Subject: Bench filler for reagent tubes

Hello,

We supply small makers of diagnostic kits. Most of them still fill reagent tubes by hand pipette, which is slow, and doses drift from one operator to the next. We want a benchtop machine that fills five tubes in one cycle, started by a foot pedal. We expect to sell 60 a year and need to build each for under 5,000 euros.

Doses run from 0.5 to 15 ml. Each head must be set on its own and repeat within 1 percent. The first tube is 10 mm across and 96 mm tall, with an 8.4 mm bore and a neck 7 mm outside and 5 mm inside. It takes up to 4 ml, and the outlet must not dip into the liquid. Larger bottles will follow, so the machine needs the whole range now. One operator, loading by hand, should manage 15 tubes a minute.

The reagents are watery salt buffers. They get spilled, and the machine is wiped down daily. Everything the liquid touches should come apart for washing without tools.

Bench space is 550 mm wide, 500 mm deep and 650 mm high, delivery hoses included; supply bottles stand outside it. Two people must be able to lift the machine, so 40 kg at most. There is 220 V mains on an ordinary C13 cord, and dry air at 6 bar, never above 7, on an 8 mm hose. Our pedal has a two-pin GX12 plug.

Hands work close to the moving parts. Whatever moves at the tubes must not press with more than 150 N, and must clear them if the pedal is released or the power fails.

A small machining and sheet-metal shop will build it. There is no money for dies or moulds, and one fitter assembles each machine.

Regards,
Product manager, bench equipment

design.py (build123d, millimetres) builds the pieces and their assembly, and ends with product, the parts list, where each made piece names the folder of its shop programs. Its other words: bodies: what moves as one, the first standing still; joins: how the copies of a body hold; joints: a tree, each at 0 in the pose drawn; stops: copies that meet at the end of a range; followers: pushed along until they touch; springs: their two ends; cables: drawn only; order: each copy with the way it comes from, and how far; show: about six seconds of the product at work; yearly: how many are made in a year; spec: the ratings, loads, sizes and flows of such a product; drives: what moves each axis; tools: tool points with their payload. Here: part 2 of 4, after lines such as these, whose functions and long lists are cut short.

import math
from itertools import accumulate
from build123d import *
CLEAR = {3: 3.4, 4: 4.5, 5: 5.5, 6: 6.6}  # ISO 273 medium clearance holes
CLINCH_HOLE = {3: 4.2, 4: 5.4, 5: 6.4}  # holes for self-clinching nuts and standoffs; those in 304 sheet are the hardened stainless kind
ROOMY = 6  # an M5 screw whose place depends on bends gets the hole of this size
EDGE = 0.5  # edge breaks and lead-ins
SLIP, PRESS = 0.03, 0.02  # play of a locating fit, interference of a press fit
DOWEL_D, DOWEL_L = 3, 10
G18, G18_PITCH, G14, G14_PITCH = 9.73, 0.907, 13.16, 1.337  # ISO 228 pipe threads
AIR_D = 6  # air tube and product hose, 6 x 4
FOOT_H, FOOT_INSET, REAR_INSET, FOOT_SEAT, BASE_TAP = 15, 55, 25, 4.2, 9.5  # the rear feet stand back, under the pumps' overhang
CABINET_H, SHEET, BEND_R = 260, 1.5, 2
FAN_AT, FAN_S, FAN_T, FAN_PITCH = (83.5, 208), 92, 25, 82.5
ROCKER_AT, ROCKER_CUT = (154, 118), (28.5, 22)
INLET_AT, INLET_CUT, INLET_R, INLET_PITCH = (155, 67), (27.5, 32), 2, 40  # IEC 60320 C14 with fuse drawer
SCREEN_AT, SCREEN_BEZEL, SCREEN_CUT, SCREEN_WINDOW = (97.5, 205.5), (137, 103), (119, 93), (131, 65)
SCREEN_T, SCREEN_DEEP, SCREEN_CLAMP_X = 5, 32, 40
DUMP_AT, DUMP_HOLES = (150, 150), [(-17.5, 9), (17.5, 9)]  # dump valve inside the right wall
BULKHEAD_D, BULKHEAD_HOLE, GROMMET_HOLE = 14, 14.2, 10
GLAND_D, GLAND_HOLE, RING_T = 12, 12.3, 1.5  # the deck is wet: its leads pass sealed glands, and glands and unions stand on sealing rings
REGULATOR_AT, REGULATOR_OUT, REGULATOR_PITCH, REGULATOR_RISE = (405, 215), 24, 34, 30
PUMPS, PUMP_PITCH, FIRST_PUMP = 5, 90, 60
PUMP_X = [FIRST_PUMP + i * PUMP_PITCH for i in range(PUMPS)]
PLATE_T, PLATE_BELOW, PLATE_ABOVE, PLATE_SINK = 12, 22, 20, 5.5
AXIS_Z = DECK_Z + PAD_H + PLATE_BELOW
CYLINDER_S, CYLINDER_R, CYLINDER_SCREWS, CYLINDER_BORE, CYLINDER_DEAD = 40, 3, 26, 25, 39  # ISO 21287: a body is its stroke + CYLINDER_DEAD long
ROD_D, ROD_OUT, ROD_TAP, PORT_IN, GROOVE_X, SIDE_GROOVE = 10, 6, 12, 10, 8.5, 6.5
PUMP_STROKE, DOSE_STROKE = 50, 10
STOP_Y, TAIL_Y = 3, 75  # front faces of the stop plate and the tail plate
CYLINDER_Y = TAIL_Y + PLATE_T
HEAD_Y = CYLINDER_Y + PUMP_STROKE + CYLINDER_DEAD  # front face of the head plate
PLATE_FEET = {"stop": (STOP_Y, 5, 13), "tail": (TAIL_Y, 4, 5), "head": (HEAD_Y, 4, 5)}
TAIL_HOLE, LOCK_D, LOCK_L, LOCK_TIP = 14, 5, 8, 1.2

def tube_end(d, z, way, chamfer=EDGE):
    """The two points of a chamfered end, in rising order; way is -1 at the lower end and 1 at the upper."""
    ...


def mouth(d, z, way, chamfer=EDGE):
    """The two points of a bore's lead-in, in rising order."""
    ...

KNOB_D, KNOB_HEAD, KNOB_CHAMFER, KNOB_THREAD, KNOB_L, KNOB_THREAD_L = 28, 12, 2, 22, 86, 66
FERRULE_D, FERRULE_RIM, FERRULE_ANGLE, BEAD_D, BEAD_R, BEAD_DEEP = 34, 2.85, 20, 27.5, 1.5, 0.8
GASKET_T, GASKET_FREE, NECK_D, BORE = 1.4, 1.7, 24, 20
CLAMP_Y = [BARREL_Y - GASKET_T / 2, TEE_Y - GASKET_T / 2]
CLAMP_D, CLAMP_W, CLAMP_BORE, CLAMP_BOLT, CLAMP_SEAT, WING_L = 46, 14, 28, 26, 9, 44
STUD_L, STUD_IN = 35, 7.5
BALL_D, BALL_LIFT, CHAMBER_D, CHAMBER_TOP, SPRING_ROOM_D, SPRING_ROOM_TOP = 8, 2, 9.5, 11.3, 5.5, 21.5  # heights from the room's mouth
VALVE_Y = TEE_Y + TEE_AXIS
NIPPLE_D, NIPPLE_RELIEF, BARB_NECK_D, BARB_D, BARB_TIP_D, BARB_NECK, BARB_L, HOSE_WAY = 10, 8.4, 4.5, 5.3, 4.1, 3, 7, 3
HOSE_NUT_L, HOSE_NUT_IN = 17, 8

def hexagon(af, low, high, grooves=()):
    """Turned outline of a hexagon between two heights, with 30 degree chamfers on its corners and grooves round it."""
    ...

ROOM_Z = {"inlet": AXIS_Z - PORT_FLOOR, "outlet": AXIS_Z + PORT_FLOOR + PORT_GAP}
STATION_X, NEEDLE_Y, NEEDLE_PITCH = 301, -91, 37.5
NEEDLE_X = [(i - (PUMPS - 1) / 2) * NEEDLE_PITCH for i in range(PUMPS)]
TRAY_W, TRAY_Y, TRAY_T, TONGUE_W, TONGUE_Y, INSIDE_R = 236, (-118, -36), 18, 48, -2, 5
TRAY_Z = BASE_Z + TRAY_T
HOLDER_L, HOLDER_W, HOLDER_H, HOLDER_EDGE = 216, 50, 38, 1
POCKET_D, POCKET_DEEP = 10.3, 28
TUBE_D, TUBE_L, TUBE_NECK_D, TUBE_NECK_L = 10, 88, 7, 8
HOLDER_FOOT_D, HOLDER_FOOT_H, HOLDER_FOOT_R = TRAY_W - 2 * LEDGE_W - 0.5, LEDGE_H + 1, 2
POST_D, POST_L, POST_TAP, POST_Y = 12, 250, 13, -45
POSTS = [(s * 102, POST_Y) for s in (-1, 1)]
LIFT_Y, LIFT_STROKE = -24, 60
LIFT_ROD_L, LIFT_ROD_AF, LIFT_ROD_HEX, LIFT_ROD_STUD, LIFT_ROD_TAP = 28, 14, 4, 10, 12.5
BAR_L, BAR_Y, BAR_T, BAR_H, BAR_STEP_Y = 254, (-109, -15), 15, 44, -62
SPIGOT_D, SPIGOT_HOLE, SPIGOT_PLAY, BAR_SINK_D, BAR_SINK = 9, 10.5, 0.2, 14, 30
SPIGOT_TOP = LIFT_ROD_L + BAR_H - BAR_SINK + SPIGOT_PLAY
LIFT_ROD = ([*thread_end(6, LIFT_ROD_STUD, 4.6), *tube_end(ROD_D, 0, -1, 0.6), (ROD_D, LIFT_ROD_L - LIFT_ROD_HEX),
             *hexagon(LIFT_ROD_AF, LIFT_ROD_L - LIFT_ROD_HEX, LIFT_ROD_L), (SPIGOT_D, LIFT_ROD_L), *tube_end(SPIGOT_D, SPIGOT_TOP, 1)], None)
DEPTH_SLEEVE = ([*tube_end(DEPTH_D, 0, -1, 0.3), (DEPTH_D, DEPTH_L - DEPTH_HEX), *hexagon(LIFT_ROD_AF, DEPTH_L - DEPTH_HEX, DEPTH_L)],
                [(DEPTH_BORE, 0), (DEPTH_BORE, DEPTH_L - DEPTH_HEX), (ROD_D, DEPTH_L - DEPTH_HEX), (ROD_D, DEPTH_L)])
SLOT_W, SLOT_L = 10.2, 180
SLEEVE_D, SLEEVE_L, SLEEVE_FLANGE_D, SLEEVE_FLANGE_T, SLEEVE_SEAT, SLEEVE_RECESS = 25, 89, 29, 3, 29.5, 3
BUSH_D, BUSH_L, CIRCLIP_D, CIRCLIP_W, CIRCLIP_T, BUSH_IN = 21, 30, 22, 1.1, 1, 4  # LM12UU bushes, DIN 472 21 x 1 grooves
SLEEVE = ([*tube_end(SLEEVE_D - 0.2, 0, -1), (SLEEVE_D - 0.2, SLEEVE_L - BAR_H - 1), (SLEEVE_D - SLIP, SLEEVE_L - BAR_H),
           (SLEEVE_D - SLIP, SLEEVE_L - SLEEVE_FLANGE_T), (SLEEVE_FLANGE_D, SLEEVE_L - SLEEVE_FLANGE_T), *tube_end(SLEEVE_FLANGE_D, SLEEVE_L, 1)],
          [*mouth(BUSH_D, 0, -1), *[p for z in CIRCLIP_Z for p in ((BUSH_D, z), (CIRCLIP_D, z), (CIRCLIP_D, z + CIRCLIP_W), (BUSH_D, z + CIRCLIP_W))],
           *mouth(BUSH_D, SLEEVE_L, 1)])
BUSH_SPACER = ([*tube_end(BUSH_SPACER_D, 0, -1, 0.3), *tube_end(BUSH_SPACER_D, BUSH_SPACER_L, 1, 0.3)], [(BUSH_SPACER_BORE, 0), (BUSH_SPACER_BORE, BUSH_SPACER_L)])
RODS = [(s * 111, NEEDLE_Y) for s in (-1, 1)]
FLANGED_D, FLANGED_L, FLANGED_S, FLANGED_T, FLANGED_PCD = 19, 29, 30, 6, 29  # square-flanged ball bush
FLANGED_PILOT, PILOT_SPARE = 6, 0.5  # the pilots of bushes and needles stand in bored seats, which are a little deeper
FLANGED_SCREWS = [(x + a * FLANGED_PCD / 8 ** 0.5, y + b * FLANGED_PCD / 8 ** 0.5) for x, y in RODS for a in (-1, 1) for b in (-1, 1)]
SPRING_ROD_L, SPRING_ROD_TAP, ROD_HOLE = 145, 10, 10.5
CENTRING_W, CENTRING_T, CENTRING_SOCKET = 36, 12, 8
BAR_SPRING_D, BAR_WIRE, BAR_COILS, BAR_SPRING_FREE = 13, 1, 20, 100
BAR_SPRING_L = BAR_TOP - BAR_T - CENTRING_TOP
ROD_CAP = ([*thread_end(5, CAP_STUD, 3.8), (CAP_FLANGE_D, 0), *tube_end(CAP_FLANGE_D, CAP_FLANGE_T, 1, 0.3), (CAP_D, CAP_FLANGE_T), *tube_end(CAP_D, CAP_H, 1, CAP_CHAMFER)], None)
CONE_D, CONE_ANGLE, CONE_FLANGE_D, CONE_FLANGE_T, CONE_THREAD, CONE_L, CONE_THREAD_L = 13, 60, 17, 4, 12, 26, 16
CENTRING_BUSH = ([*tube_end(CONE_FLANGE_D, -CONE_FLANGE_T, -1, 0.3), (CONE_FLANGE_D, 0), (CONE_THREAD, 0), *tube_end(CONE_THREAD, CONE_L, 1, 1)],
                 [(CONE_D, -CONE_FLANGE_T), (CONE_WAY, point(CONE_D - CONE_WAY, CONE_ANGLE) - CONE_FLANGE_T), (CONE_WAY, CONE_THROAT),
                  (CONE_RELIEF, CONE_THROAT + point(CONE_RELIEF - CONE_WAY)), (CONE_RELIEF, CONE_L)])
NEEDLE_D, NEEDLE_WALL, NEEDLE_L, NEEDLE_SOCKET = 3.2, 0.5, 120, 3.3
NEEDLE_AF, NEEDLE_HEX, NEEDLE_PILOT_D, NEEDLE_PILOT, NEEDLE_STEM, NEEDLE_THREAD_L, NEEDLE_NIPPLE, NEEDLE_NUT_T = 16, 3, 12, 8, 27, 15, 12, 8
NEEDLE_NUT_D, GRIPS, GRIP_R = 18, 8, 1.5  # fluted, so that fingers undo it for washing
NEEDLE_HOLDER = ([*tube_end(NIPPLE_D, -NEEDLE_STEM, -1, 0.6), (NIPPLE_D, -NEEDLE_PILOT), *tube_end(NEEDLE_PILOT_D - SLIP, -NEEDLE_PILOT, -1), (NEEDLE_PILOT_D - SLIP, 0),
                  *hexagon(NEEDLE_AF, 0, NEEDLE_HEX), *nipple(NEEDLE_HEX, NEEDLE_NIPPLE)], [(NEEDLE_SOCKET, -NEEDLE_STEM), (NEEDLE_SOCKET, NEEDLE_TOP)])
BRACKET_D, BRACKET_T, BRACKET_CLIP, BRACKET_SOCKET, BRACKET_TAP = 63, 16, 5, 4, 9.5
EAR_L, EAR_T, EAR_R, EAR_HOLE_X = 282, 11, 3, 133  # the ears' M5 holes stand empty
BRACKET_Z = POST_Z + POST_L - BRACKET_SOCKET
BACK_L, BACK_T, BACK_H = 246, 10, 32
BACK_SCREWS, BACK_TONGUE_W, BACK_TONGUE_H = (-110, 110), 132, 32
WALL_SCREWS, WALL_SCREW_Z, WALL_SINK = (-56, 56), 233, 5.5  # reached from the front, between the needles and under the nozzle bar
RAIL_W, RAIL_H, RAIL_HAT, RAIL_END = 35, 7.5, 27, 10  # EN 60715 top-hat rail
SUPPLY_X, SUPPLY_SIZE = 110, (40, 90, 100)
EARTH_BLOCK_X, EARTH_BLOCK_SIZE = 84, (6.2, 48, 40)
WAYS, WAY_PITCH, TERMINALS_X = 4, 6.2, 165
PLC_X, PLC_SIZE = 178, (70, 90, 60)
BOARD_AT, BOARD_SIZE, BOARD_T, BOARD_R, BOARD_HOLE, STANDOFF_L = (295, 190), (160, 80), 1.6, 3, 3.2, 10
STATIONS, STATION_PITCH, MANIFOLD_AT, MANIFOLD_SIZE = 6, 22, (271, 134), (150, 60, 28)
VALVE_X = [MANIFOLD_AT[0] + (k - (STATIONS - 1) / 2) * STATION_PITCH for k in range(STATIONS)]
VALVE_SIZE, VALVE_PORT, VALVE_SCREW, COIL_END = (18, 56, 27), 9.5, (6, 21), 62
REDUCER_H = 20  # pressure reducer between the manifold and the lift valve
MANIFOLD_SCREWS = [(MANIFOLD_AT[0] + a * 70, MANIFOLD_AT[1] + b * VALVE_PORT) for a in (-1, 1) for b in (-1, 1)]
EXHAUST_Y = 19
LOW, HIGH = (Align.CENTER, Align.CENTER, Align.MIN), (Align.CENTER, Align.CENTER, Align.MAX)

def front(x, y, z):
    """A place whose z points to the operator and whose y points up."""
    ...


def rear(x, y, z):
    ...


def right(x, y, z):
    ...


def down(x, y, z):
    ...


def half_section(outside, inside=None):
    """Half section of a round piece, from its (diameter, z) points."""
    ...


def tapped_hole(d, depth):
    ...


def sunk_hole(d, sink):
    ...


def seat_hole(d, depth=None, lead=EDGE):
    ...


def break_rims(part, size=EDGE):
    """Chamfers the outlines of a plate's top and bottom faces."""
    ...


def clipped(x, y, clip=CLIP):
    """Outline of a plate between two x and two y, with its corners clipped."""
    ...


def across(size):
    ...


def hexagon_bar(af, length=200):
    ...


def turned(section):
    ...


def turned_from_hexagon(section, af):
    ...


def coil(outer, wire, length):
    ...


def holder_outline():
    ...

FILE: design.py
def holder_foot_outline():
    with BuildSketch() as outline:
        Rectangle(HOLDER_L, HOLDER_W)
        Circle(HOLDER_FOOT_D / 2, mode=Mode.INTERSECT)
        fillet(outline.vertices().filter_by(lambda v: abs(v.Y) > 1), HOLDER_FOOT_R)
    return outline.sketch


def make_holder():
    with BuildPart() as holder:
        extrude(holder_foot_outline(), HOLDER_FOOT_H)
        extrude(Plane.XY.offset(HOLDER_FOOT_H) * holder_outline(), HOLDER_H - HOLDER_FOOT_H)
        break_rims(holder, HOLDER_EDGE)
        with Locations(*[(x, 0, HOLDER_H) for x in NEEDLE_X]):
            seat_hole(POCKET_D, POCKET_DEEP)
    return holder.part


def shaft(d, length, thread, depth):
    """Hardened and ground shafting, tapped at both ends."""
    with BuildPart() as rod:
        Cylinder(d / 2, length, align=LOW)
        chamfer(rod.edges().filter_by(GeomType.CIRCLE), EDGE)
        with Locations(down(0, 0, 0), (0, 0, length)):
            tapped_hole(thread, depth)
    return rod.part


def make_post():
    return shaft(POST_D, POST_L, 6, POST_TAP)


def make_spring_rod():
    return shaft(ROD_D, SPRING_ROD_L, 5, SPRING_ROD_TAP)


def make_lift_rod():
    with BuildPart() as rod:
        revolve(half_section(*LIFT_ROD), Axis.Z)
        extrude(hexagon_bar(LIFT_ROD_AF), 200, mode=Mode.INTERSECT)
        with Locations((0, 0, SPIGOT_TOP)):
            tapped_hole(6, LIFT_ROD_TAP)
    return rod.part


def make_depth_sleeve():
    return turned_from_hexagon(DEPTH_SLEEVE, LIFT_ROD_AF)


def nozzle_bar_outline():
    return clipped(across(BAR_L), BAR_Y)


def make_nozzle_bar():
    with BuildPart() as bar:
        extrude(nozzle_bar_outline(), BAR_H)
        chamfer(bar.faces().sort_by(Axis.Z)[-1].edges(), EDGE)
        with Locations((0, BAR_STEP_Y, 0)):
            Box(2 * BAR_L, BAR_L, BAR_H - BAR_T, align=(Align.CENTER, Align.MAX, Align.MIN), mode=Mode.SUBTRACT)
        with BuildSketch(Plane.XY.offset(BAR_H)):
            with Locations((0, NEEDLE_Y)):
                SlotOverall(SLOT_L, SLOT_W)
        extrude(amount=-BAR_T, mode=Mode.SUBTRACT)
        with Locations(*[(x, NEEDLE_Y, BAR_H) for x in NEEDLE_X]):
            seat_hole(NEEDLE_PILOT_D, NEEDLE_PILOT + PILOT_SPARE, 0.3)
        with Locations(*[(x, y, BAR_H) for x, y in POSTS]):
            Hole(SLEEVE_SEAT / 2, SLEEVE_RECESS)
        with Locations(*[(x, y, BAR_H - SLEEVE_RECESS) for x, y in POSTS]):
            seat_hole(SLEEVE_D)
        with Locations(*[(x, y, BAR_H) for x, y in RODS]):
            seat_hole(FLANGED_D + SLIP, FLANGED_PILOT + PILOT_SPARE)
            Hole(ROD_HOLE / 2)
        with Locations(*FLANGED_SCREWS):
            Hole(4 / 2)
        with Locations((0, LIFT_Y, BAR_H)):
            CounterBoreHole(SPIGOT_HOLE / 2, BAR_SINK_D / 2, BAR_SINK)
    return bar.part


def make_guide_sleeve():
    return turned(SLEEVE)


def make_bush_spacer():
    return turned(BUSH_SPACER)


def centring_bar_outline():
    return clipped(across(BAR_L), across(CENTRING_W))


def make_centring_bar():
    with BuildPart() as bar:
        extrude(centring_bar_outline(), CENTRING_T)
        break_rims(bar)
        with Locations(*[(x, 0) for x in NEEDLE_X]):
            Hole((CONE_THREAD + SLIP) / 2)
        with Locations(*[(x, 0, CENTRING_T) for x, _ in RODS]):
            seat_hole(ROD_D + SLIP, CENTRING_SOCKET, 0.3)
            Hole(CLEAR[5] / 2)
    return bar.part


def make_centring_bush():
    return turned(CENTRING_BUSH)


def make_rod_cap():
    return turned(ROD_CAP)


def make_bar_spring():
    return coil(BAR_SPRING_D, BAR_WIRE, BAR_SPRING_L)


def make_needle_holder():
    return turned_from_hexagon(NEEDLE_HOLDER, NEEDLE_AF)


def make_needle():
    return coil(NEEDLE_D, NEEDLE_WALL, NEEDLE_L)


def make_needle_nut():
    with BuildPart() as nut:
        revolve(half_section([*tube_end(NEEDLE_NUT_D, 0, -1), *tube_end(NEEDLE_NUT_D, NEEDLE_NUT_T, 1)], [(NIPPLE_D, 0), (NIPPLE_D, NEEDLE_NUT_T)]), Axis.Z)
        with PolarLocations(NEEDLE_NUT_D / 2, GRIPS):
            Hole(GRIP_R)
    return nut.part


def bracket_outline():
    with BuildSketch() as outline:
        with Locations((0, -BRACKET_D / 2)):
            Rectangle(BAR_L, BRACKET_D)
        chamfer(outline.vertices().group_by(Axis.Y)[0], BRACKET_CLIP)
        add(clipped(across(EAR_L), (-EAR_T, 0)))
        fillet(outline.vertices().filter_by(lambda v: abs(v.Y + EAR_T) < 0.01 and abs(v.X) < BAR_L / 2 + 0.01), EAR_R)
    return outline.sketch


def make_top_bracket():
    with BuildPart() as bracket:
        extrude(bracket_outline(), BRACKET_T)
        break_rims(bracket)
        with Locations(*[down(x, y, 0) for x, y in POSTS]):
            seat_hole(POST_D + SLIP, BRACKET_SOCKET)
            Hole(CLEAR[6] / 2)
        with Locations(*[down(x, -BACK_T / 2, 0) for x in BACK_SCREWS]):
            tapped_hole(5, BRACKET_TAP)
        with Locations(*[front(s * EAR_HOLE_X, -EAR_T, BRACKET_T / 2) for s in (-1, 1)]):
            Hole(5 / 2, EAR_T)
    return bracket.part


def back_plate_outline():
    """Drawn in the station's x and z, with the upper edge on y = 0."""
    with BuildSketch() as outline:
        add(clipped(across(BACK_L), (-BACK_H, 0), EDGE))
        add(clipped(across(BACK_TONGUE_W), (-BACK_H - BACK_TONGUE_H, -EDGE)))
        fillet(outline.vertices().filter_by(lambda v: abs(v.Y + BACK_H) < 0.01 and abs(v.X) < BACK_TONGUE_W / 2 + 0.01), INSIDE_R)
    return outline.sketch


def make_back_plate():
    with BuildPart() as plate:
        extrude(back_plate_outline(), BACK_T)
        with Locations(*[rear(x, 0, BACK_T / 2) for x in BACK_SCREWS]):
            Hole(CLEAR[5] / 2)
        with Locations(*[(x, WALL_SCREW_Z - BRACKET_Z, BACK_T) for x in WALL_SCREWS]):
            sunk_hole(ROOMY, WALL_SINK)
    return plate.part


# ================================================================ standard parts
KEY = {3: 2.5, 4: 3, 5: 4, 6: 5}
CAP_HEAD = {3: 5.5, 4: 7, 5: 8.5, 6: 10}
BUTTON_HEAD = {3: (5.7, 1.65), 4: (7.6, 2.2), 5: (9.5, 2.75)}
BUTTON_KEY = {3: 2, 4: 2.5, 5: 3}
PAN_HEAD = {3: (5.6, 2.4)}
CLINCH_BODY = {4: 7.9, 5: 8.7}


def shank(d, length):
    return [*tube_end(d, -length, -1, min(0.12 * d, 0.6)), (d, 0)]


def socket(af, z, depth):
    extrude(Plane.XY.offset(z) * hexagon_bar(af, 0), -depth, mode=Mode.SUBTRACT)


def make_cap_screw(d, length):
    with BuildPart() as screw:
        revolve(half_section([*shank(d, length), (CAP_HEAD[d], 0), *tube_end(CAP_HEAD[d], d, 1, d / 12)]), Axis.Z)
        socket(KEY[d], d, 0.55 * d)
    return screw.part


def domed_head(d, height, top):
    with BuildSketch(Plane.XZ) as section:
        with BuildLine():
            Polyline((top / 2, height), (0, height), (0, 0), (d / 2, 0), (d / 2, 0.2 * height))
            RadiusArc((d / 2, 0.2 * height), (top / 2, height), -0.55 * d)
        make_face()
    return section.sketch


def make_button_screw(d, length):
    head, height = BUTTON_HEAD[d]
    with BuildPart() as screw:
        revolve(half_section(shank(d, length)), Axis.Z)
        revolve(domed_head(head, height, 0.8 * d), Axis.Z)
        socket(BUTTON_KEY[d], height, 0.7 * height)
    return screw.part


def make_pan_screw(d, length):
    head, height = PAN_HEAD[d]
    with BuildPart() as screw:
        revolve(half_section(shank(d, length)), Axis.Z)
        revolve(domed_head(head, height, 1.1 * d), Axis.Z)
        with Locations((0, 0, height)):
            Box(d, d / 4, height / 2, align=HIGH, mode=Mode.SUBTRACT)
            Box(d / 4, d, height / 2, align=HIGH, mode=Mode.SUBTRACT)
    return screw.part


def make_countersunk_screw(length):
    """ISO 10642 M3."""
    with BuildPart() as screw:
        revolve(half_section([*shank(3, length)[:-1], (3, -1.86), (6.7, 0)]), Axis.Z)
        socket(2, 0, 1.2)
    return screw.part


def make_set_screw(d, length):
    with BuildPart() as screw:
        revolve(half_section(shank(d, length)), Axis.Z)
        socket(d / 2, 0, 0.6 * d)
    return screw.part


def make_lock_screw():
    with BuildPart() as screw:
        revolve(half_section([*tube_end(LOCK_D, LOCK_TIP, -1), *tube_end(LOCK_D, LOCK_L, 1)], [(2.4, LOCK_TIP), (2.4, 2.3), (0, 2.3), (0, LOCK_L)]), Axis.Z)
        socket(LOCK_D / 2, LOCK_L, 3)
    return screw.part


def make_lock_tip():
    return turned(([*tube_end(2.4, 0, -1, 0.2), (2.4, 2.3)], None))


def make_stud():
    return turned((shank(6, STUD_L), None))


def make_nut(d, af, height):
    with BuildPart() as nut:
        revolve(half_section(hexagon(af, 0, height) if height > 0.2 * af else [(1.2 * af, 0), (1.2 * af, height)], [(d, 0), (d, height)]), Axis.Z)
        extrude(hexagon_bar(af), 200, mode=Mode.INTERSECT)
    return nut.part


def make_lock_nut():
    """ISO 10511 M4."""
    return turned_from_hexagon(([*hexagon(7, 0, 3.2), *tube_end(6.5, 5, 1)], [(4, 0), (4, 5)]), 7)


def make_washer(bore, outer, thickness):
    return coil(outer, (outer - bore) / 2, thickness)


def make_clinch_nut(d):
    return turned(([(CLINCH_HOLE[d], -0.9), (CLINCH_HOLE[d], 0), (CLINCH_BODY[d], 0), (CLINCH_BODY[d], 2)], [(d, -0.9), (d, 2)]))


def make_standoff():
    return make_washer(3, CLINCH_HOLE[3], STANDOFF_L)


def make_earth_stud():
    return turned(([(4, 0), *tube_end(4, 12, 1)], None))


def make_dowel():
    return turned(([*tube_end(DOWEL_D, 0, -1, 0.3), *tube_end(DOWEL_D, DOWEL_L, 1, 0.3)], None))


def make_o_ring(bore, cord):
    with BuildPart() as ring:
        Torus((bore + cord) / 2, cord / 2)
    return ring.part


def make_ball():
    with BuildPart() as ball:
        Sphere(BALL_D / 2)
    return ball.part


def make_circlip():
    with BuildPart() as clip:
        with BuildSketch():
            Circle(CIRCLIP_D / 2)
            with Locations((0, 0.4)):
                Circle(CIRCLIP_D / 2 - 2, mode=Mode.SUBTRACT)
            with Locations((-3.4, 8.2), (3.4, 8.2)):
                Circle(1.9)
                Circle(1, mode=Mode.SUBTRACT)
            with Locations((0, CIRCLIP_D / 2)):
                Rectangle(3.4, 12, mode=Mode.SUBTRACT)
        extrude(amount=CIRCLIP_T)
    return clip.part


def make_ball_bush():
    return turned(([*tube_end(BUSH_D, 0, -1, 0.4), *tube_end(BUSH_D, BUSH_L, 1, 0.4)], [*mouth(POST_D + 0.04, 0, -1), *mouth(POST_D + 0.04, BUSH_L, 1)]))


def make_flanged_bush():
    with BuildPart() as bush:
        with BuildSketch():
            Rectangle(FLANGED_S, FLANGED_S)
            Circle(20, mode=Mode.INTERSECT)
            with PolarLocations(FLANGED_PCD / 2, 4, 45):
                Circle(CLEAR[4] / 2, mode=Mode.SUBTRACT)
        extrude(amount=FLANGED_T)
        revolve(half_section([*tube_end(FLANGED_D, -FLANGED_PILOT, -1), *tube_end(FLANGED_D, FLANGED_L, 1, 1)]), Axis.Z)
        Hole(ROD_D / 2 + 0.02)
    return bush.part


def make_foot():
    with BuildPart() as foot:
        revolve(half_section([(25, -FOOT_H), (30, 0)], [(11, -FOOT_H), (11, -FOOT_SEAT), (5.3, -FOOT_SEAT), (5.3, 0)]), Axis.Z)
        fillet(foot.faces().sort_by(Axis.Z)[0].outer_wire().edges(), 1.5)
        with Locations((0, 0, -FOOT_SEAT)):
            Cylinder(6.3, 1, align=LOW, mode=Mode.SUBTRACT)
    return foot.part


def make_foot_washer():
    return turned(([(12.6, -FOOT_SEAT), (12.6, 1 - FOOT_SEAT)], [(5.3, -FOOT_SEAT), (5.3, 1 - FOOT_SEAT)]))


def make_grommet():
    with BuildPart() as grommet:
        revolve(half_section([(14, -SHEET - 2), (14, -SHEET), (GROMMET_HOLE, -SHEET), (GROMMET_HOLE, 0), (14, 0), (14, 2)], [(7, -SHEET - 2), (7, 2)]), Axis.Z)
        faces = grommet.faces().sort_by(Axis.Z)
        fillet(faces[0].edges() + faces[-1].edges(), 0.8)
    return grommet.part


GLAND_AF, GLAND_H, GLAND_HEX, GLAND_STUD, GLAND_PITCH, GLAND_WAY, GLAND_SEAL_D, GLAND_NUT_T = 14, 19, 4.6, 6, 1.5, 7.3, 9.1, 2.8
LEAD_D, LEAD_SPREAD = 3, 1.8  # two-core leads, and how far from a gland's axis each passes


def make_gland():
    """Body and dome nut, tightened."""
    with BuildPart() as gland:
        revolve(half_section([*shank(GLAND_D, GLAND_STUD), *hexagon(GLAND_AF, 0, GLAND_HEX), (11.6, GLAND_HEX), (11.6, GLAND_HEX + 1),
                              *hexagon(GLAND_AF, GLAND_HEX + 1, 12), (GLAND_AF - EDGE, GLAND_H)]), Axis.Z)
        fillet(gland.edges().group_by(Axis.Z)[-1], 2.5)
        extrude(hexagon_bar(GLAND_AF), 200, mode=Mode.INTERSECT)
        Hole(GLAND_WAY / 2)
        with Locations((0, 0, GLAND_HEX)):
            Cylinder(GLAND_SEAL_D / 2, GLAND_H - GLAND_HEX - 2, align=LOW, mode=Mode.SUBTRACT)
    return gland.part


def make_gland_insert():
    with BuildPart() as insert:
        revolve(half_section([(GLAND_SEAL_D, GLAND_HEX), (GLAND_SEAL_D, GLAND_H - 2), (GLAND_WAY, GLAND_H - 2), (GLAND_WAY, GLAND_H)]), Axis.Z)
        with GridLocations(2 * LEAD_SPREAD, 0, 2, 1):
            Hole(LEAD_D / 2)
    return insert.part


TIE_BORE = 9.8


def make_cable_tie():
    with BuildPart() as tie:
        Cylinder(TIE_BORE / 2 + 1, 2.5)
        with Locations((TIE_BORE / 2 + 2, 0)):
            Box(4, 4.5, 4.5)
        Hole(TIE_BORE / 2)
    return tie.part


# ================================================================ bought units: air and liquid
def cylinder_length(stroke):
    return stroke + CYLINDER_DEAD


AIR_PISTON, GROOVE_W, GROOVE_MOUTH, GROOVE_DEEP, PORT_TAP_M5 = 10, 4.4, 3.2, 4, 4.5


def groove_section():
    """T-groove for a reed switch, with its floor on y = 0."""
    with BuildSketch() as section:
        Rectangle(GROOVE_W, GROOVE_DEEP - 1, align=(Align.CENTER, Align.MIN))
        Rectangle(GROOVE_MOUTH, GROOVE_DEEP, align=(Align.CENTER, Align.MIN))
    return section.sketch


def make_cylinder_body(stroke, through_rod):
    """Compact air cylinder along z, ports toward +y, sensor grooves there and on both x sides."""
    length, half = cylinder_length(stroke), CYLINDER_S / 2
    groove, floor = groove_section(), half - GROOVE_DEEP
    with BuildPart() as body:
        with BuildSketch():
            RectangleRounded(CYLINDER_S, CYLINDER_S, CYLINDER_R)
            with Locations((-GROOVE_X, floor), (GROOVE_X, floor), *[Location((s * floor, y), -90 * s) for s in (-1, 1) for y in (-SIDE_GROOVE, SIDE_GROOVE)]):
                add(groove, mode=Mode.SUBTRACT)
            with GridLocations(CYLINDER_SCREWS, CYLINDER_SCREWS, 2, 2):
                Circle(4.2 / 2, mode=Mode.SUBTRACT)
        extrude(amount=length)
        with Locations((0, 0, 0), (0, 0, length)):
            with GridLocations(CYLINDER_SCREWS, CYLINDER_SCREWS, 2, 2):
                Hole(5 / 2, 12)
        with Locations((0, 0, length / 2)):
            Cylinder(CYLINDER_BORE / 2, stroke + AIR_PISTON, mode=Mode.SUBTRACT)
        with Locations((0, 0, length)):
            Hole(ROD_D / 2 + 0.05, length if through_rod else length - 4)
        with Locations(rear(0, half, PORT_IN), rear(0, half, length - PORT_IN)):
            Hole(5 / 2, PORT_TAP_M5)
    return body.part


def make_cylinder_rod(stroke, through_rod):
    """Rod and piston, run out toward +z."""
    length = cylinder_length(stroke)
    top, piston = length + ROD_OUT + stroke, (length + stroke - AIR_PISTON) / 2
    ends = [Location((0, 0, top)), down(0, 0, -ROD_OUT)][:2 if through_rod else 1]
    with BuildPart() as rod:
        with Locations((0, 0, top)):
            Cylinder(ROD_D / 2, top + ROD_OUT if through_rod else top - piston, align=HIGH)
        chamfer(rod.edges().filter_by(GeomType.CIRCLE), 0.3)
        with Locations((0, 0, piston)):
            Cylinder(CYLINDER_BORE / 2 - 0.05, AIR_PISTON, align=LOW)
        with Locations(*ends):
            Hole(6 / 2, ROD_TAP)
            with GridLocations(9 + ROD_D, 0, 2, 1):
                Box(ROD_D, ROD_D, ROD_OUT - 1, align=HIGH, mode=Mode.SUBTRACT)
    return rod.part


REED_L, REED_SCREW_Z, REED_BARB, THROTTLE_AXIS, THROTTLE_REACH = 22, 3, 0.4, 11, 20
REED_SCREW = rear(0, GROOVE_DEEP, REED_SCREW_Z)


def make_reed_switch():
    """Snaps into a sensor groove through its mouth, and lies along z on the floor y = 0; its lead leaves at z = 0."""
    half = GROOVE_MOUTH / 2
    with BuildPart() as switch:
        Box(GROOVE_MOUTH - 0.1, GROOVE_DEEP, REED_L, align=(Align.CENTER, Align.MIN, Align.MIN))
        with BuildSketch():  # sprung barbs, which the screw jacks against the groove's lips
            Polygon((0.1 - half, 0.5), (half - 0.1, 0.5), (half + REED_BARB, GROOVE_DEEP - 1), (-half - REED_BARB, GROOVE_DEEP - 1), align=None)
        extrude(amount=2 * REED_SCREW_Z)
        with Locations(REED_SCREW):
            Hole(2 / 2)
    return switch.part


def make_throttle_stem():
    """M5 stud, hexagon, lock nut and needle of a one-way flow control."""
    with BuildPart() as stem:
        revolve(half_section([*shank(5, 3.5), (7, 0), (7, 22), (3, 22), (3, 28), (7, 28), *tube_end(7, 32, 1)]), Axis.Z)
        for af, z, height in ((8, 0, 3), (8, 17, 4), (6, 22, 2)):
            extrude(Plane.XY.offset(z) * hexagon_bar(af, 0), height)
    return stem.part


def make_throttle_elbow():
    with BuildPart() as elbow:
        with BuildSketch(Plane.XY.offset(3)):
            RectangleRounded(12, 12, 1.5)
        extrude(amount=14)
        revolve(right(0, 0, THROTTLE_AXIS) * half_section([(9, 0), (9, 6), (11.5, 7), (11.5, 17), (8, 17), (8, 18.5), (11, 18.5), (11, THROTTLE_REACH)]),
                Axis((0, 0, THROTTLE_AXIS), (1, 0, 0)))
        Hole(3.5)
        with Locations(right(THROTTLE_REACH, 0, THROTTLE_AXIS)):
            Hole(AIR_D / 2 + 0.1, 13)
    return elbow.part


UNION_UP, UNION_DOWN = 13, 18
BULKHEAD_STUD = [(11, -UNION_DOWN), (11, -15), (BULKHEAD_D, -15), (BULKHEAD_D, 0)]


def make_union():
    with BuildPart() as union:
        revolve(half_section([*BULKHEAD_STUD, (BULKHEAD_D, 7), (12, 8), (12, 10), (8.4, 10), (8.4, 11.5), (11, 11.5), (11, UNION_UP)]), Axis.Z)
        extrude(hexagon_bar(17, 0), 4)
        Hole(AIR_D / 2 + 0.1)
    return union.part


ELBOW_AXIS, ELBOW_REACH = 13, 21


def make_elbow(stud):
    """Push-in elbow on a threaded stud; the tube goes in from +x."""
    with BuildPart() as elbow:
        revolve(half_section(stud), Axis.Z)
        extrude(hexagon_bar(17, 0), 4)
        with Locations((0, 0, 4)):
            Cylinder(6.2, ELBOW_AXIS - 4, align=LOW)
        with Locations((0, 0, ELBOW_AXIS)):
            Sphere(6.6)
        revolve(right(0, 0, ELBOW_AXIS) * half_section([(12.8, 0), (12.8, 18), (8, 18), (8, 19.5), (11, 19.5), (11, ELBOW_REACH)]), Axis((0, 0, ELBOW_AXIS), (1, 0, 0)))
        with Locations(right(ELBOW_REACH, 0, ELBOW_AXIS)):
            Hole(AIR_D / 2 + 0.1, ELBOW_REACH + 2)
        Hole(2, ELBOW_AXIS)
        with Locations((0, 0, -UNION_DOWN)):
            Hole(AIR_D / 2 + 0.1, UNION_DOWN)
    return elbow.part


FITTING_H = 19


def make_fitting():
    with BuildPart() as fitting:
        revolve(half_section([*shank(G18, 6), (11.8, 0), *tube_end(11.8, 16.5, 1), (7.9, 16.5), (7.9, 17.6), (10, 17.6), (10, FITTING_H)]), Axis.Z)
        extrude(hexagon_bar(13, 0), 5)
        Hole(4.5 / 2)
        with Locations((0, 0, FITTING_H)):
            Hole(AIR_D / 2 + 0.1, 17)
    return fitting.part


RUN_TEE_H, RUN_TEE_AXIS = 38, 17


def make_run_tee():
    """Push-in tee on a G1/8 stud: one tube goes in from +z, the other from +x."""
    with BuildPart() as tee:
        revolve(half_section([*shank(G18, 6), (11.8, 0), *tube_end(11.8, RUN_TEE_H, 1)]), Axis.Z)
        extrude(hexagon_bar(13, 0), 5)
        with Locations(right(0, 0, RUN_TEE_AXIS)):
            Cylinder(5.5, ELBOW_REACH, align=LOW)
        with Locations((0, 0, RUN_TEE_H), right(ELBOW_REACH, 0, RUN_TEE_AXIS)):
            Hole(AIR_D / 2 + 0.1, 15)
            Hole(4.5 / 2, ELBOW_REACH)
        Hole(4.5 / 2)
    return tee.part


def make_silencer():
    with BuildPart() as silencer:
        revolve(half_section([*shank(G18, 6), (10.5, 0), (10.5, 4), (7, 16)]), Axis.Z)
        extrude(hexagon_bar(12, 0), 4)
    return silencer.part


VALVE_SCREWS = [(s * VALVE_SCREW[0], s * VALVE_SCREW[1]) for s in (-1, 1)]

MANIFOLD_PORTS = [(1, 0), (-1, 0), (-1, -EXHAUST_Y), (-1, EXHAUST_Y)]  # end and y of the lift's supply, the pumps' supply and the two exhausts
GALLERY_D, STATION_WAY = 8, 4


def make_manifold():
    """A separator parts the supply gallery between the five pump stations and the lift station."""
    length, _, height = MANIFOLD_SIZE
    with BuildPart() as manifold:
        Box(*MANIFOLD_SIZE, align=LOW)
        chamfer(manifold.edges().filter_by(Axis.X), 1)
        with Locations(*[(x - MANIFOLD_AT[0], y - MANIFOLD_AT[1]) for x, y in MANIFOLD_SCREWS]):
            Hole(CLEAR[4] / 2)
        with Locations(*[(v - MANIFOLD_AT[0] + x, y, height) for v in VALVE_X for x, y in VALVE_SCREWS]):
            Hole(3 / 2, 10)
        for end, y in MANIFOLD_PORTS:
            last = VALVE_X[PUMPS if end > 0 or y else PUMPS - 1] - MANIFOLD_AT[0]
            with Locations(right(end * length / 2, y, height / 2 - 2 * bool(y))):
                Hole(G18 / 2, 8)
                Hole(GALLERY_D / 2, length / 2 - end * last + STATION_WAY)
        with Locations(*[(v - MANIFOLD_AT[0], y, height) for v in VALVE_X for y in (-EXHAUST_Y, 0, EXHAUST_Y)]):
            Hole(STATION_WAY / 2, height / 2)
    return manifold.part


def make_valve_body():
    with BuildPart() as body:
        Box(*VALVE_SIZE, align=LOW)
        fillet(body.edges().filter_by(Axis.Y), 0.8)
        with Locations(*VALVE_SCREWS):
            Hole(CLEAR[3] / 2)
        with Locations((0, -VALVE_PORT, VALVE_SIZE[2]), (0, VALVE_PORT, VALVE_SIZE[2])):
            Hole(G18 / 2, 8)
    return body.part


def make_valve_coil():
    """Pilot block and coil on a valve's -y end; the leads leave at the top."""
    width, length, height = VALVE_SIZE
    with BuildPart() as solenoid:
        with Locations((0, -length / 2, 1)):
            Box(width - 2, 10, height - 3, align=(Align.CENTER, Align.MAX, Align.MIN))
        with Locations((0, -COIL_END, 1)):
            Box(width - 0.5, COIL_END - length / 2 - 10, height - 1, align=(Align.CENTER, Align.MIN, Align.MIN))
        with Locations((0, -length / 2 - 5, height - 2)):
            Cylinder(2.5, 1.5, align=LOW)  # manual override
    return solenoid.part


def make_reducer():
    """Lies under a valve, on that valve's screws; its knob and its gauge face the rear cover."""
    width, length, _ = VALVE_SIZE
    with BuildPart() as reducer:
        with Locations((0, -length / 2, 0)):
            Box(width, length + 20, REDUCER_H, align=(Align.CENTER, Align.MIN, Align.MIN))
        with Locations(rear(0, length / 2 + 20, REDUCER_H / 2)):
            Cylinder(7, 12, align=LOW)
        with Locations((0, length / 2 + 13, REDUCER_H)):
            Cylinder(4, 10, align=LOW)
        with Locations(rear(0, length / 2 + 13, REDUCER_H + 18)):
            Cylinder(12.5, 12)
        with Locations(*VALVE_SCREWS):
            Hole(CLEAR[3] / 2)
    return reducer.part


DUMP_SIZE, DUMP_PILOT, DUMP_COIL = (44, 27, 18), 12, 26
DUMP_PORTS = {"outlet": (0, 1), "supply": (-8, -1), "exhaust": (8, -1)}  # x, and above or below


def dump_port(name):
    x, side = DUMP_PORTS[name]
    return (rear if side > 0 else front)(x, side * DUMP_SIZE[1] / 2, DUMP_SIZE[2] / 2)


def make_dump_valve():
    """In-line 3/2 valve; it lies on z = 0, with its spool along x."""
    with BuildPart() as body:
        Box(*DUMP_SIZE, align=LOW)
        fillet(body.edges().filter_by(Axis.X), 1)
        with Locations(*DUMP_HOLES):
            Hole(CLEAR[3] / 2)
        with Locations(*map(dump_port, DUMP_PORTS)):
            Hole(G18 / 2, 8)
    return body.part


def make_dump_coil():
    """Pilot block and coil on the dump valve's +x end; the lead leaves at the top."""
    length, height, width = DUMP_SIZE
    with BuildPart() as solenoid:
        with Locations((length / 2, 0, width / 2)):
            Box(DUMP_PILOT, height - 1, width - 2, align=(Align.MIN, Align.CENTER, Align.CENTER))
        with Locations((length / 2 + DUMP_PILOT, 0, width / 2)):
            Box(DUMP_COIL, height, width - 0.5, align=(Align.MIN, Align.CENTER, Align.CENTER))
    return solenoid.part


REGULATOR_S, BOWL_THREAD = 40, 32


def make_regulator():
    """Filter-regulator with bracket, knob and gauge; the wall is z = 0 and y points up."""
    with BuildPart() as unit:
        with Locations((0, 0, REGULATOR_OUT)):
            Box(REGULATOR_S, 36, REGULATOR_S)
        fillet(unit.edges().filter_by(Axis.Y), 4)
        with Locations((0, 18, 0)):
            Box(REGULATOR_PITCH + 12, 20, 2, align=(Align.CENTER, Align.MIN, Align.MIN))
            Box(REGULATOR_PITCH + 12, 2, 2 * REGULATOR_OUT - 4, align=(Align.CENTER, Align.MIN, Align.MIN))
        revolve(rear(0, 20, REGULATOR_OUT) * half_section([(34, 0), (34, 4), (24, 4), (24, 14), (25, 14), *tube_end(25, 40, 1, 2)]), Axis((0, 0, REGULATOR_OUT), (0, 1, 0)))
        revolve(Plane.XY.offset(REGULATOR_OUT + REGULATOR_S / 2) * half_section([(12, 0), (12, 6), (40, 6), *tube_end(40, 24, 1, 1)]), Axis.Z)
        with Locations(*[(s * REGULATOR_PITCH / 2, REGULATOR_RISE) for s in (-1, 1)]):
            Hole(CLEAR[4] / 2, 2)
        with Locations(right(REGULATOR_S / 2, 0, REGULATOR_OUT), right(-REGULATOR_S / 2, 0, REGULATOR_OUT)):
            Hole(G14 / 2, 10)
        with Locations(front(0, -18, REGULATOR_OUT)):
            Hole(BOWL_THREAD / 2, 6)
    return unit.part


def make_filter_bowl():
    with BuildPart() as bowl:
        revolve(half_section([(6, -72), (6, -62), (12, -62), (12, -56), (33, -50), (33, 0), (BOWL_THREAD, 0), (BOWL_THREAD, 6)],
                             [(0, -72), (0, -52), (28, -48), (28, 6)]), Axis.Z)
        fillet(bowl.edges().filter_by(GeomType.CIRCLE).filter_by(lambda e: abs(e.radius - 16.5) < 0.01).sort_by(Axis.Z)[0], 6)
    return bowl.part


STREET_AXIS, STREET_REACH = 14, 16


def make_street_elbow():
    """Turns the air inlet to the rear, under the pumps' overhang."""
    with BuildPart() as elbow:
        revolve(half_section([*shank(G14, 8), (17, 0), (17, STREET_AXIS)]), Axis.Z)
        with Locations((0, 0, STREET_AXIS)):
            Sphere(9)
        with Locations(right(0, 0, STREET_AXIS)):
            Cylinder(8.5, STREET_REACH, align=LOW)
        with Locations(right(STREET_REACH, 0, STREET_AXIS)):
            Hole(G14 / 2, 9)
            Hole(3.5, STREET_REACH + 4)
        with Locations(down(0, 0, -8)):
            Hole(4, STREET_AXIS + 8)
    return elbow.part


def make_slide_valve():
    with BuildPart() as valve:
        revolve(half_section([*shank(G14, 8), (16, 0), (16, 9), *tube_end(26, 9, -1, 1), *tube_end(26, 31, 1, 1), (16, 31), (16, 40), (9, 40), (9, 54), (7.5, 56)]), Axis.Z)
        extrude(hexagon_bar(19, 0), 6)
        Hole(3)
    return valve.part


def make_gasket():
    with BuildPart() as gasket:
        Cylinder(FERRULE_D / 2, GASKET_FREE)
        with Locations(*[(0, 0, s * (GASKET_T / 2 + BEAD_DEEP - BEAD_R + 0.1)) for s in (-1, 1)]):
            Torus(BEAD_D / 2, BEAD_R - 0.2)
        Hole(BORE / 2 + 0.1)
    return gasket.part


def clamp_ring():
    """Section of a ferrule clamp: its vee bears on the backs of both ferrules."""
    slope = math.tan(math.radians(FERRULE_ANGLE))
    root, lip = (GASKET_T / 2 + FERRULE_RIM + (FERRULE_D - d) / 2 * slope for d in (FERRULE_D + 2, CLAMP_BORE))
    half = CLAMP_W / 2
    return half_section([(CLAMP_D - 8, -half), (CLAMP_D, 3 - half), (CLAMP_D, half - 3), (CLAMP_D - 8, half)],
                        [(CLAMP_BORE, -half), (CLAMP_BORE, -lip), (FERRULE_D + 2, -root), (FERRULE_D + 2, root), (CLAMP_BORE, lip), (CLAMP_BORE, half)])


JAW_GAP, KNUCKLE_X, KNUCKLE_R = 1, 25, 5


def make_clamp_jaw():
    """Lower jaw, with the hinge's cheeks at -x and the swing bolt at +x."""
    with BuildPart() as jaw:
        revolve(clamp_ring(), Axis.Z)
        split(bisect_by=Plane.XZ.offset(JAW_GAP))
        with Locations((-KNUCKLE_X, 0)):
            Cylinder(KNUCKLE_R, 10)
            Cylinder(2.5, 12)
        with Locations((-KNUCKLE_X + 2.5, -KNUCKLE_R - 1)):
            Box(8, 8, 9)
        with Locations((-KNUCKLE_X, -KNUCKLE_R + 1.5)):
            Box(3 * KNUCKLE_R, 3 * KNUCKLE_R, 4.2, align=(Align.CENTER, Align.MIN, Align.CENTER), mode=Mode.SUBTRACT)
        with Locations((CLAMP_BOLT, -JAW_GAP - KNUCKLE_R)):
            Cylinder(KNUCKLE_R, 11)
            Cylinder(2.5, 13)
        with Locations(rear(CLAMP_BOLT, -KNUCKLE_R, 0)):
            Cylinder(3, KNUCKLE_R + CLAMP_SEAT + 12, align=LOW)
    return jaw.part


def make_clamp_bow():
    """Upper jaw, with the hinge's tongue and the drilled lug for the bolt."""
    with BuildPart() as bow:
        revolve(clamp_ring(), Axis.Z)
        split(bisect_by=Plane.XZ.offset(-JAW_GAP), keep=Keep.BOTTOM)
        with Locations((-KNUCKLE_X, 0)):
            Cylinder(KNUCKLE_R + 0.2, CLAMP_W, mode=Mode.SUBTRACT)
        with BuildSketch():
            with Locations((-KNUCKLE_X, 0)):
                Circle(KNUCKLE_R - 1.5)
            Polygon((-KNUCKLE_X - 3, 1.5), (-19, JAW_GAP), (-16, 15), align=None)
        extrude(amount=2, both=True)
        with Locations((CLAMP_BOLT - 0.5, JAW_GAP, 0)):
            Box(11, CLAMP_SEAT - JAW_GAP, 11, align=(Align.CENTER, Align.MIN, Align.CENTER))
        with Locations(rear(CLAMP_BOLT, CLAMP_SEAT, 0)):
            Cylinder(5.3, CLAMP_D, align=LOW, mode=Mode.SUBTRACT)
            Hole(CLEAR[6] / 2, CLAMP_SEAT)
    return bow.part


def make_clamp_nut():
    """Long wing nut with an eye."""
    with BuildPart() as nut:
        revolve(half_section([(10, 0), (10, WING_L - 16)]), Axis.Z)
        with BuildSketch(Plane.XZ) as wing:
            Polygon((-4, WING_L - 25), (4, WING_L - 25), (12, WING_L - 14), (12, WING_L), (-12, WING_L), (-12, WING_L - 14), align=None)
            fillet(wing.vertices().filter_by(lambda v: abs(v.X) > 10), 3.5)
            with Locations((0, WING_L - 9)):
                Ellipse(4.5, 6, mode=Mode.SUBTRACT)
        extrude(amount=3.2, both=True)
        Hole(3, 16)
    return nut.part


def make_hose_nut():
    with BuildPart() as nut:
        revolve(half_section([(13, 0), (15.6, 0.8), (15.6, 12), (12, 13), *tube_end(11, HOSE_NUT_L, 1)],
                             [(NIPPLE_D, 0), (NIPPLE_D, HOSE_NUT_IN + 1.5), (BARB_D + 2, HOSE_NUT_IN + 2.5), (AIR_D + 0.2, HOSE_NUT_IN + 4.5),
                              (AIR_D + 0.2, HOSE_NUT_L)]), Axis.Z)
        extrude(hexagon_bar(14), 200, mode=Mode.INTERSECT)
    return nut.part


def make_tube():
    return turned(([*tube_end(TUBE_D, 0, -1), (TUBE_D, TUBE_L)], [(0, 0), (0, 1), (8.4, 1), (8.4, TUBE_L - 4), (TUBE_NECK_D, TUBE_L - 4), (TUBE_NECK_D, TUBE_L)]))


def make_tube_neck():
    return coil(TUBE_NECK_D, 1, TUBE_NECK_L + 4)


# ================================================================ bought units: electrics
def make_fan_frame():
    with BuildPart() as frame:
        with BuildSketch():
            RectangleRounded(FAN_S, FAN_S, 4)
        extrude(amount=FAN_T)
        Hole(44.1)
        Cylinder(18.5, 3, align=LOW)
        with PolarLocations(31.5, 4):
            Box(28, 4.2, 3, align=LOW)
        with GridLocations(FAN_PITCH, FAN_PITCH, 2, 2):
            Hole(4.3 / 2)
    return frame.part


def make_fan_rotor():
    low, high = 3.4, FAN_T - 0.5
    with BuildPart() as blade:
        for r, lean in ((17.9, 48), (45, 28)):
            c, s = math.cos(math.radians(lean)), math.sin(math.radians(lean))
            half = 9.5 / s
            with BuildSketch(Plane((r, 0, (low + high) / 2), (0, c, s), (1, 0, 0))):
                with BuildLine():
                    ThreePointArc((-half, 0), (0, half * 0.14 + 1.1), (half, 0))
                    ThreePointArc((half, 0), (0, half * 0.14), (-half, 0))
                make_face()
        loft()
        with Locations((0, 0, low)):
            Cylinder(42.9, high - low, align=LOW, mode=Mode.INTERSECT)
    with BuildPart() as rotor:
        revolve(half_section([(37, low), *tube_end(37, high, 1, 1.5)]), Axis.Z)
        with PolarLocations(0, 7):
            add(blade.part)
    return rotor.part


ROCKER_TABS, ROCKER_BACK, ROCKER_RIM = [(x, y) for x in (0, 10) for y in (-5.5, 5.5)], 26, 2.2


def make_rocker_housing():
    length, width = ROCKER_CUT
    with BuildPart() as housing:
        with BuildSketch():
            RectangleRounded(31, 25, 1)
        extrude(amount=ROCKER_RIM)
        chamfer(housing.faces().sort_by(Axis.Z)[-1].edges(), EDGE)
        Box(length - 0.3, width - 0.3, 17, align=HIGH)
        with BuildSketch(Plane.XZ):  # snap wedges
            Polygon((length / 2 - 0.2, -SHEET), (length / 2 + 0.5, -SHEET), (length / 2 + 0.5, -3), (length / 2 - 0.2, -11), align=None)
            mirror(about=Plane.YZ)
        extrude(amount=4.8, both=True)
        with Locations((0, 0, -5.6)):
            Box(length - 2.3, width - 1.7, 10, align=LOW, mode=Mode.SUBTRACT)
        with Locations(front(0, 0, ROCKER_RIM / 2)):
            Cylinder(0.65, width - 0.8, mode=Mode.SUBTRACT)
        with Locations(*[(x, y, -ROCKER_BACK) for x, y in ROCKER_TABS]):
            Box(0.8, 6.3, 9, align=LOW)
    return housing.part


def make_rocker():
    r = ROCKER_CUT[0] / 2 - 1.3
    rise = r * math.tan(math.radians(8))
    with BuildPart() as level:
        with BuildSketch(Plane.XZ):
            Circle(r)
            Polygon((0, 1.4), (r, 1.4 + rise), (r, -2), (-r, -2), (-r, 1.4 + rise), align=None, mode=Mode.INTERSECT)
        extrude(amount=ROCKER_CUT[1] / 2 - 1, both=True)
        Cylinder(0.6, ROCKER_CUT[1] - 0.9, rotation=(90, 0, 0))
    with BuildPart() as rocker:
        with Locations(Location((0, 0, ROCKER_RIM / 2), (0, -8, 0))):
            add(level.part)
    return rocker.part


INLET_TABS, INLET_BACK, INLET_T = {"live": (7, 3), "neutral": (-7, 3), "earth": (0, 7)}, 32, 3


def make_mains_inlet():
    with BuildPart() as inlet:
        with BuildSketch():
            RectangleRounded(31, 36, 2)
            with GridLocations(INLET_PITCH, 0, 2, 1):
                Circle(5)
            make_hull()
        extrude(amount=INLET_T)
        with BuildSketch():
            RectangleRounded(INLET_CUT[0] - 0.4, INLET_CUT[1] - 0.4, INLET_R + 0.3)
        extrude(amount=8 - INLET_BACK)
        with BuildSketch(Plane.XY.offset(INLET_T)):
            Polygon((-12.3, -3.3), (12.3, -3.3), (12.3, 8.3), (7.3, 13.3), (-7.3, 13.3), (-12.3, 8.3), align=None)
        extrude(amount=-16.5, mode=Mode.SUBTRACT)
        with Locations(*[(x, y, -14) for x, y in INLET_TABS.values()]):
            Box(2, 4, 15.5, align=LOW)
        with Locations(*[(x, y, -INLET_BACK) for x, y in INLET_TABS.values()]):
            Box(0.8, 4.8, 8, align=LOW)
        with Locations(*[(s * INLET_PITCH / 2, 0, INLET_T) for s in (-1, 1)]):
            CounterSinkHole(CLEAR[3] / 2, 6.7 / 2, counter_sink_angle=90)
        with BuildSketch(Plane.XY.offset(INLET_T)):  # fuse drawer
            with Locations((0, -10.2)):
                Rectangle(24, 8)
                Rectangle(23, 7, mode=Mode.SUBTRACT)
            with Locations((0, -7.2)):
                Rectangle(7, 2)
        extrude(amount=-1.5, mode=Mode.SUBTRACT)
    return inlet.part


PEDAL_PINS, PEDAL_BACK = 5.4, 10


def make_pedal_socket():
    return turned(([(12, -6.5), (12, -2), (15, -2), (15, 0), (12, 0), *tube_end(12, 9.5, 1, 0.4)], [(9.6, -6.5), (9.6, 9.5)]))


def make_pedal_insert():
    with BuildPart() as insert:
        revolve(half_section([(9.6, -6.5), (9.6, 1)]), Axis.Z)
        with Locations((-PEDAL_PINS / 2, 0, -PEDAL_BACK), (PEDAL_PINS / 2, 0, -PEDAL_BACK)):
            Cylinder(0.5, 17.5, align=LOW)
    return insert.part


SCREEN_CLAMPS = [(x * SCREEN_CLAMP_X, y) for x in (-1, 1) for y in (-1, 1)]  # x, and the side of the case
SCREEN_HOOK_Z, SCREEN_POWER_X, SCREEN_PORT_X, SCREEN_PLUG_Z, SCREEN_PLUG = -12, -15, 15, -22, 10


def make_screen():
    width, height = SCREEN_CUT[0] - 0.6, SCREEN_CUT[1] - 0.6
    with BuildPart() as screen:
        with BuildSketch():
            RectangleRounded(*SCREEN_BEZEL, 3)
        extrude(amount=SCREEN_T)
        chamfer(screen.faces().sort_by(Axis.Z)[-1].edges(), 1)
        with Locations((0, 0, SCREEN_T)):
            Box(*SCREEN_WINDOW, 1, align=HIGH, mode=Mode.SUBTRACT)
        Box(width, height, SCREEN_DEEP, align=HIGH)
        with Locations(*[(x, side * height / 2, SCREEN_HOOK_Z) for x, side in SCREEN_CLAMPS]):
            Box(8, 8, 4, mode=Mode.SUBTRACT)
        with Locations((0, -height / 2, -SCREEN_DEEP)):  # recess for the supply plug and the serial port
            Box(60, 2 * SCREEN_PLUG, 18, align=LOW, mode=Mode.SUBTRACT)
        with Locations((SCREEN_POWER_X, SCREEN_PLUG - height / 2, SCREEN_PLUG_Z), (SCREEN_PORT_X, SCREEN_PLUG - height / 2, SCREEN_PLUG_Z)):
            Box(20, SCREEN_PLUG, 11, align=(Align.CENTER, Align.MAX, Align.CENTER))
    return screen.part


def make_screen_glass():
    with BuildPart() as glass:
        Box(*SCREEN_WINDOW, 1, align=HIGH)
        Box(96, 55, 0.4, align=HIGH, mode=Mode.SUBTRACT)
    return glass.part


def make_screen_clamp():
    """Hooks into the screen's case at y = 0; its screw bears on the back of the wall."""
    with BuildPart() as clamp:
        Box(10, 8, 6, align=(Align.CENTER, Align.MIN, Align.CENTER))
        Box(8, 4, 4, align=(Align.CENTER, Align.MAX, Align.CENTER))
        with Locations((0, 4.5)):
            Hole(3 / 2)
    return clamp.part


STOP_RISE, STOP_BACK, STOP_TRAVEL, STOP_PANEL = 39, 47, 5, 2


def make_stop_body():
    return turned(([(22, -13), (22, 0), (29.5, 0), *tube_end(29.5, 11, 1, 1)], [(0, -13), (0, 5), (18.3, 5), (18.3, 11)]))


def make_stop_head():
    with BuildPart() as head:
        revolve(half_section([(18, 5 + STOP_TRAVEL), (18, 20), (40, 20), (40, STOP_RISE)]), Axis.Z)
        fillet(head.edges().group_by(Axis.Z)[-1], 9.5)
    return head.part


def make_stop_nut():
    with BuildPart() as nut:
        with Locations((0, 0, -STOP_PANEL)):
            Cylinder(14.5, 6, align=HIGH)
        with PolarLocations(14.5, 12):
            Hole(1.4)
        Hole(11)
    return nut.part


def make_stop_contacts():
    with BuildPart() as contacts:
        with Locations((0, 0, -13)):
            Box(29.5, 29.5, 6, align=HIGH)
        with Locations((-5, 0, -STOP_BACK), (5, 0, -STOP_BACK)):
            Box(9.7, 38, STOP_BACK - 19, align=LOW)
        with Locations((0, 0, 8 - STOP_BACK)):
            with GridLocations(10, 38, 2, 2):
                Box(4.5, 12, 4.5, mode=Mode.SUBTRACT)
    return contacts.part


def make_rail(length):
    with BuildPart() as rail:
        Box(length, RAIL_HAT, RAIL_H, align=LOW)
        with Locations((0, 0, RAIL_H)):
            Box(length, RAIL_W, 1, align=HIGH)
            Box(length, RAIL_HAT - 2, RAIL_H - 1, align=HIGH, mode=Mode.SUBTRACT)
        with GridLocations(length - 2 * RAIL_END, 0, 2, 1):
            Hole(CLEAR[4] / 2)
    return rail.part


def rail_foot(width):
    """Recess that hooks behind the two lips of the rail."""
    with Locations((0, 0, RAIL_H)):
        Box(width, RAIL_W, 1, align=HIGH, mode=Mode.SUBTRACT)
        Box(width, RAIL_W - 1.2, RAIL_H, align=HIGH, mode=Mode.SUBTRACT)


ENTRY = 5  # how far a wire goes into a terminal
SUPPLY_TERMINALS = {"earth": (-10, -1), "neutral": (0, -1), "live": (10, -1), "plus": (-8, 1), "minus": (8, 1)}  # x, and below or above
SUPPLY_WIRE, EARTH_BLOCK_WIRE = 92, 28


def rail_unit(size, terminals, wire):
    """A case on the rail, with wire entries in its ends and their screws in its face."""
    width, height, depth = size
    with Locations((0, 0, 2)):
        Box(width, height, depth, align=LOW)
    with Locations(*[(x, end * height / 2, wire) for x, end in terminals]):
        Box(4, 2 * ENTRY, 4, mode=Mode.SUBTRACT)
    with Locations(*[(x, end * (height / 2 - ENTRY), depth + 2) for x, end in terminals]):
        Hole(1.8, 4)
    rail_foot(width)


def make_power_supply():
    width, height, depth = SUPPLY_SIZE
    with BuildPart() as supply:
        rail_unit(SUPPLY_SIZE, SUPPLY_TERMINALS.values(), SUPPLY_WIRE)
        with Locations((0, 0, depth / 2)):
            with GridLocations(width / 8, height, 6, 2):
                Box(2, 3, 0.6 * depth, mode=Mode.SUBTRACT)  # vents
    return supply.part


def make_earth_block():
    with BuildPart() as block:
        rail_unit(EARTH_BLOCK_SIZE, [(0, -1), (0, 1)], EARTH_BLOCK_WIRE)
    return block.part


DECKS = {"minus": (34, 22), "plus": (22, 42)}  # half height and depth of each deck's wire entries


def make_terminals():
    """Bridged double-deck terminals: 0 V on the lower deck, +24 V on the upper."""
    width = WAYS * WAY_PITCH
    with BuildPart() as block:
        for half, depth in DECKS.values():
            with Locations((0, 0, 4)):
                Box(width, 2 * half, depth + 6, align=LOW)
        for half, depth in DECKS.values():
            with Locations((0, 0, depth)):
                with GridLocations(WAY_PITCH, 2 * half, WAYS, 2):
                    Box(4, 2 * ENTRY, 5, mode=Mode.SUBTRACT)
            with Locations((0, 0, depth + 10)):
                with GridLocations(WAY_PITCH, 2 * half - 10, WAYS, 2):
                    Hole(1.8, 4)
        rail_foot(width)
    return block.part


PLC_PLUG_Z = 53


def make_plc():
    width, height, depth = PLC_SIZE
    with BuildPart() as plc:
        with Locations((0, 0, 2)):
            Box(width, height - 20, depth, align=LOW)
            Box(width, height, depth - 16, align=LOW)
        with Locations((0, 0, PLC_PLUG_Z)):
            Box(width - 8, height, 14)  # keyed plug-in terminal rows
        rail_foot(width)
    return plc.part


def make_ring_terminal():
    with BuildPart() as terminal:
        with BuildSketch():
            Circle(4)
            Rectangle(7, 2.8, align=(Align.MIN, Align.CENTER))
            Circle(2.15, mode=Mode.SUBTRACT)
        extrude(amount=0.75)
        revolve(right(0, 0, 1.65) * half_section([(3.3, 6.2), (3.3, 11)], [(1.8, 6.2), (1.8, 11)]), Axis((0, 0, 1.65), (1, 0, 0)))
    return terminal.part


def make_ring_sleeve():
    with BuildPart() as sleeve:
        revolve(right(0, 0, 1.65) * half_section([(4.3, 7), (4.3, 17)], [(3.3, 7), (3.3, 17)]), Axis((0, 0, 1.65), (1, 0, 0)))
    return sleeve.part


# ================================================================ where things stand
def station(x, y, z):
    return Pos(STATION_X + x, y, z)


def on_axis(y, facing=rear):
    """One place on the axis of each pump."""
    return [facing(x, y, AXIS_Z) for x in PUMP_X]


def on_deck(places, z, facing=Pos):
    """The given places, taken from the axis of each pump in turn."""
    return [facing(p + x, y, z) for p in PUMP_X for x, y in places]


def valve_ends(z):
    """The lower and the upper end of each valve tee, z from the pump's axis."""
    return [place for x in PUMP_X for place in (down(x, VALVE_Y, AXIS_Z - z), Pos(x, VALVE_Y, AXIS_Z + z))]


def valve_rooms(z):
    """A place in the inlet and in the outlet valve of each pump, z above the room's mouth."""
    return [Pos(x, VALVE_Y, mouth_z + z) for x in PUMP_X for mouth_z in ROOM_Z.values()]


def square(size):
    return [(x * size / 2, y * size / 2) for x in (-1, 1) for y in (-1, 1)]


def plate_screws(kinds):
    return [(s * x, y + PLATE_T / 2) for y, _, x in map(PLATE_FEET.get, kinds) for s in (-1, 1)]


CYLINDER_TOP = AXIS_Z + CYLINDER_S / 2
PORT_Y = (CYLINDER_Y + PORT_IN, HEAD_Y - PORT_IN)
REEDS = [(GROOVE_X, HEAD_Y - 28 - DOSE_STROKE), (-GROOVE_X, HEAD_Y - 28)]  # barrel filled, barrel discharged
LOCKS = on_deck([(KNOB_THREAD / 2, STOP_Y + PLATE_T / 2)], AXIS_Z, right)
CLAMPS = [front(x, y, AXIS_Z) for x in PUMP_X for y in CLAMP_Y]
LIFT = station(0, LIFT_Y, TRAY_Z) * Rot(0, 0, -90)
LIFT_FACE = STATION_X + CYLINDER_S / 2
LIFT_PORT_Z = (TRAY_Z + PORT_IN, TRAY_Z + cylinder_length(LIFT_STROKE) - PORT_IN)
LIFT_THROTTLES = [right(LIFT_FACE, LIFT_Y, z) * Rot(0, 0, turn) for z, turn in zip(LIFT_PORT_Z, (0, -90))]
LIFT_REED_Z = (TRAY_Z + 41, TRAY_Z + 68)  # the ends that the leads leave; the lower switch trips just short of the shortest dive
LIFT_REEDS = [LIFT * Pos(-GROOVE_X, CYLINDER_S / 2 - GROOVE_DEEP, z - TRAY_Z) * Rot(0, turn, 0) for z, turn in zip(LIFT_REED_Z, (180, 0))]
PUMP_REEDS = on_deck(REEDS, CYLINDER_TOP - GROOVE_DEEP, rear)
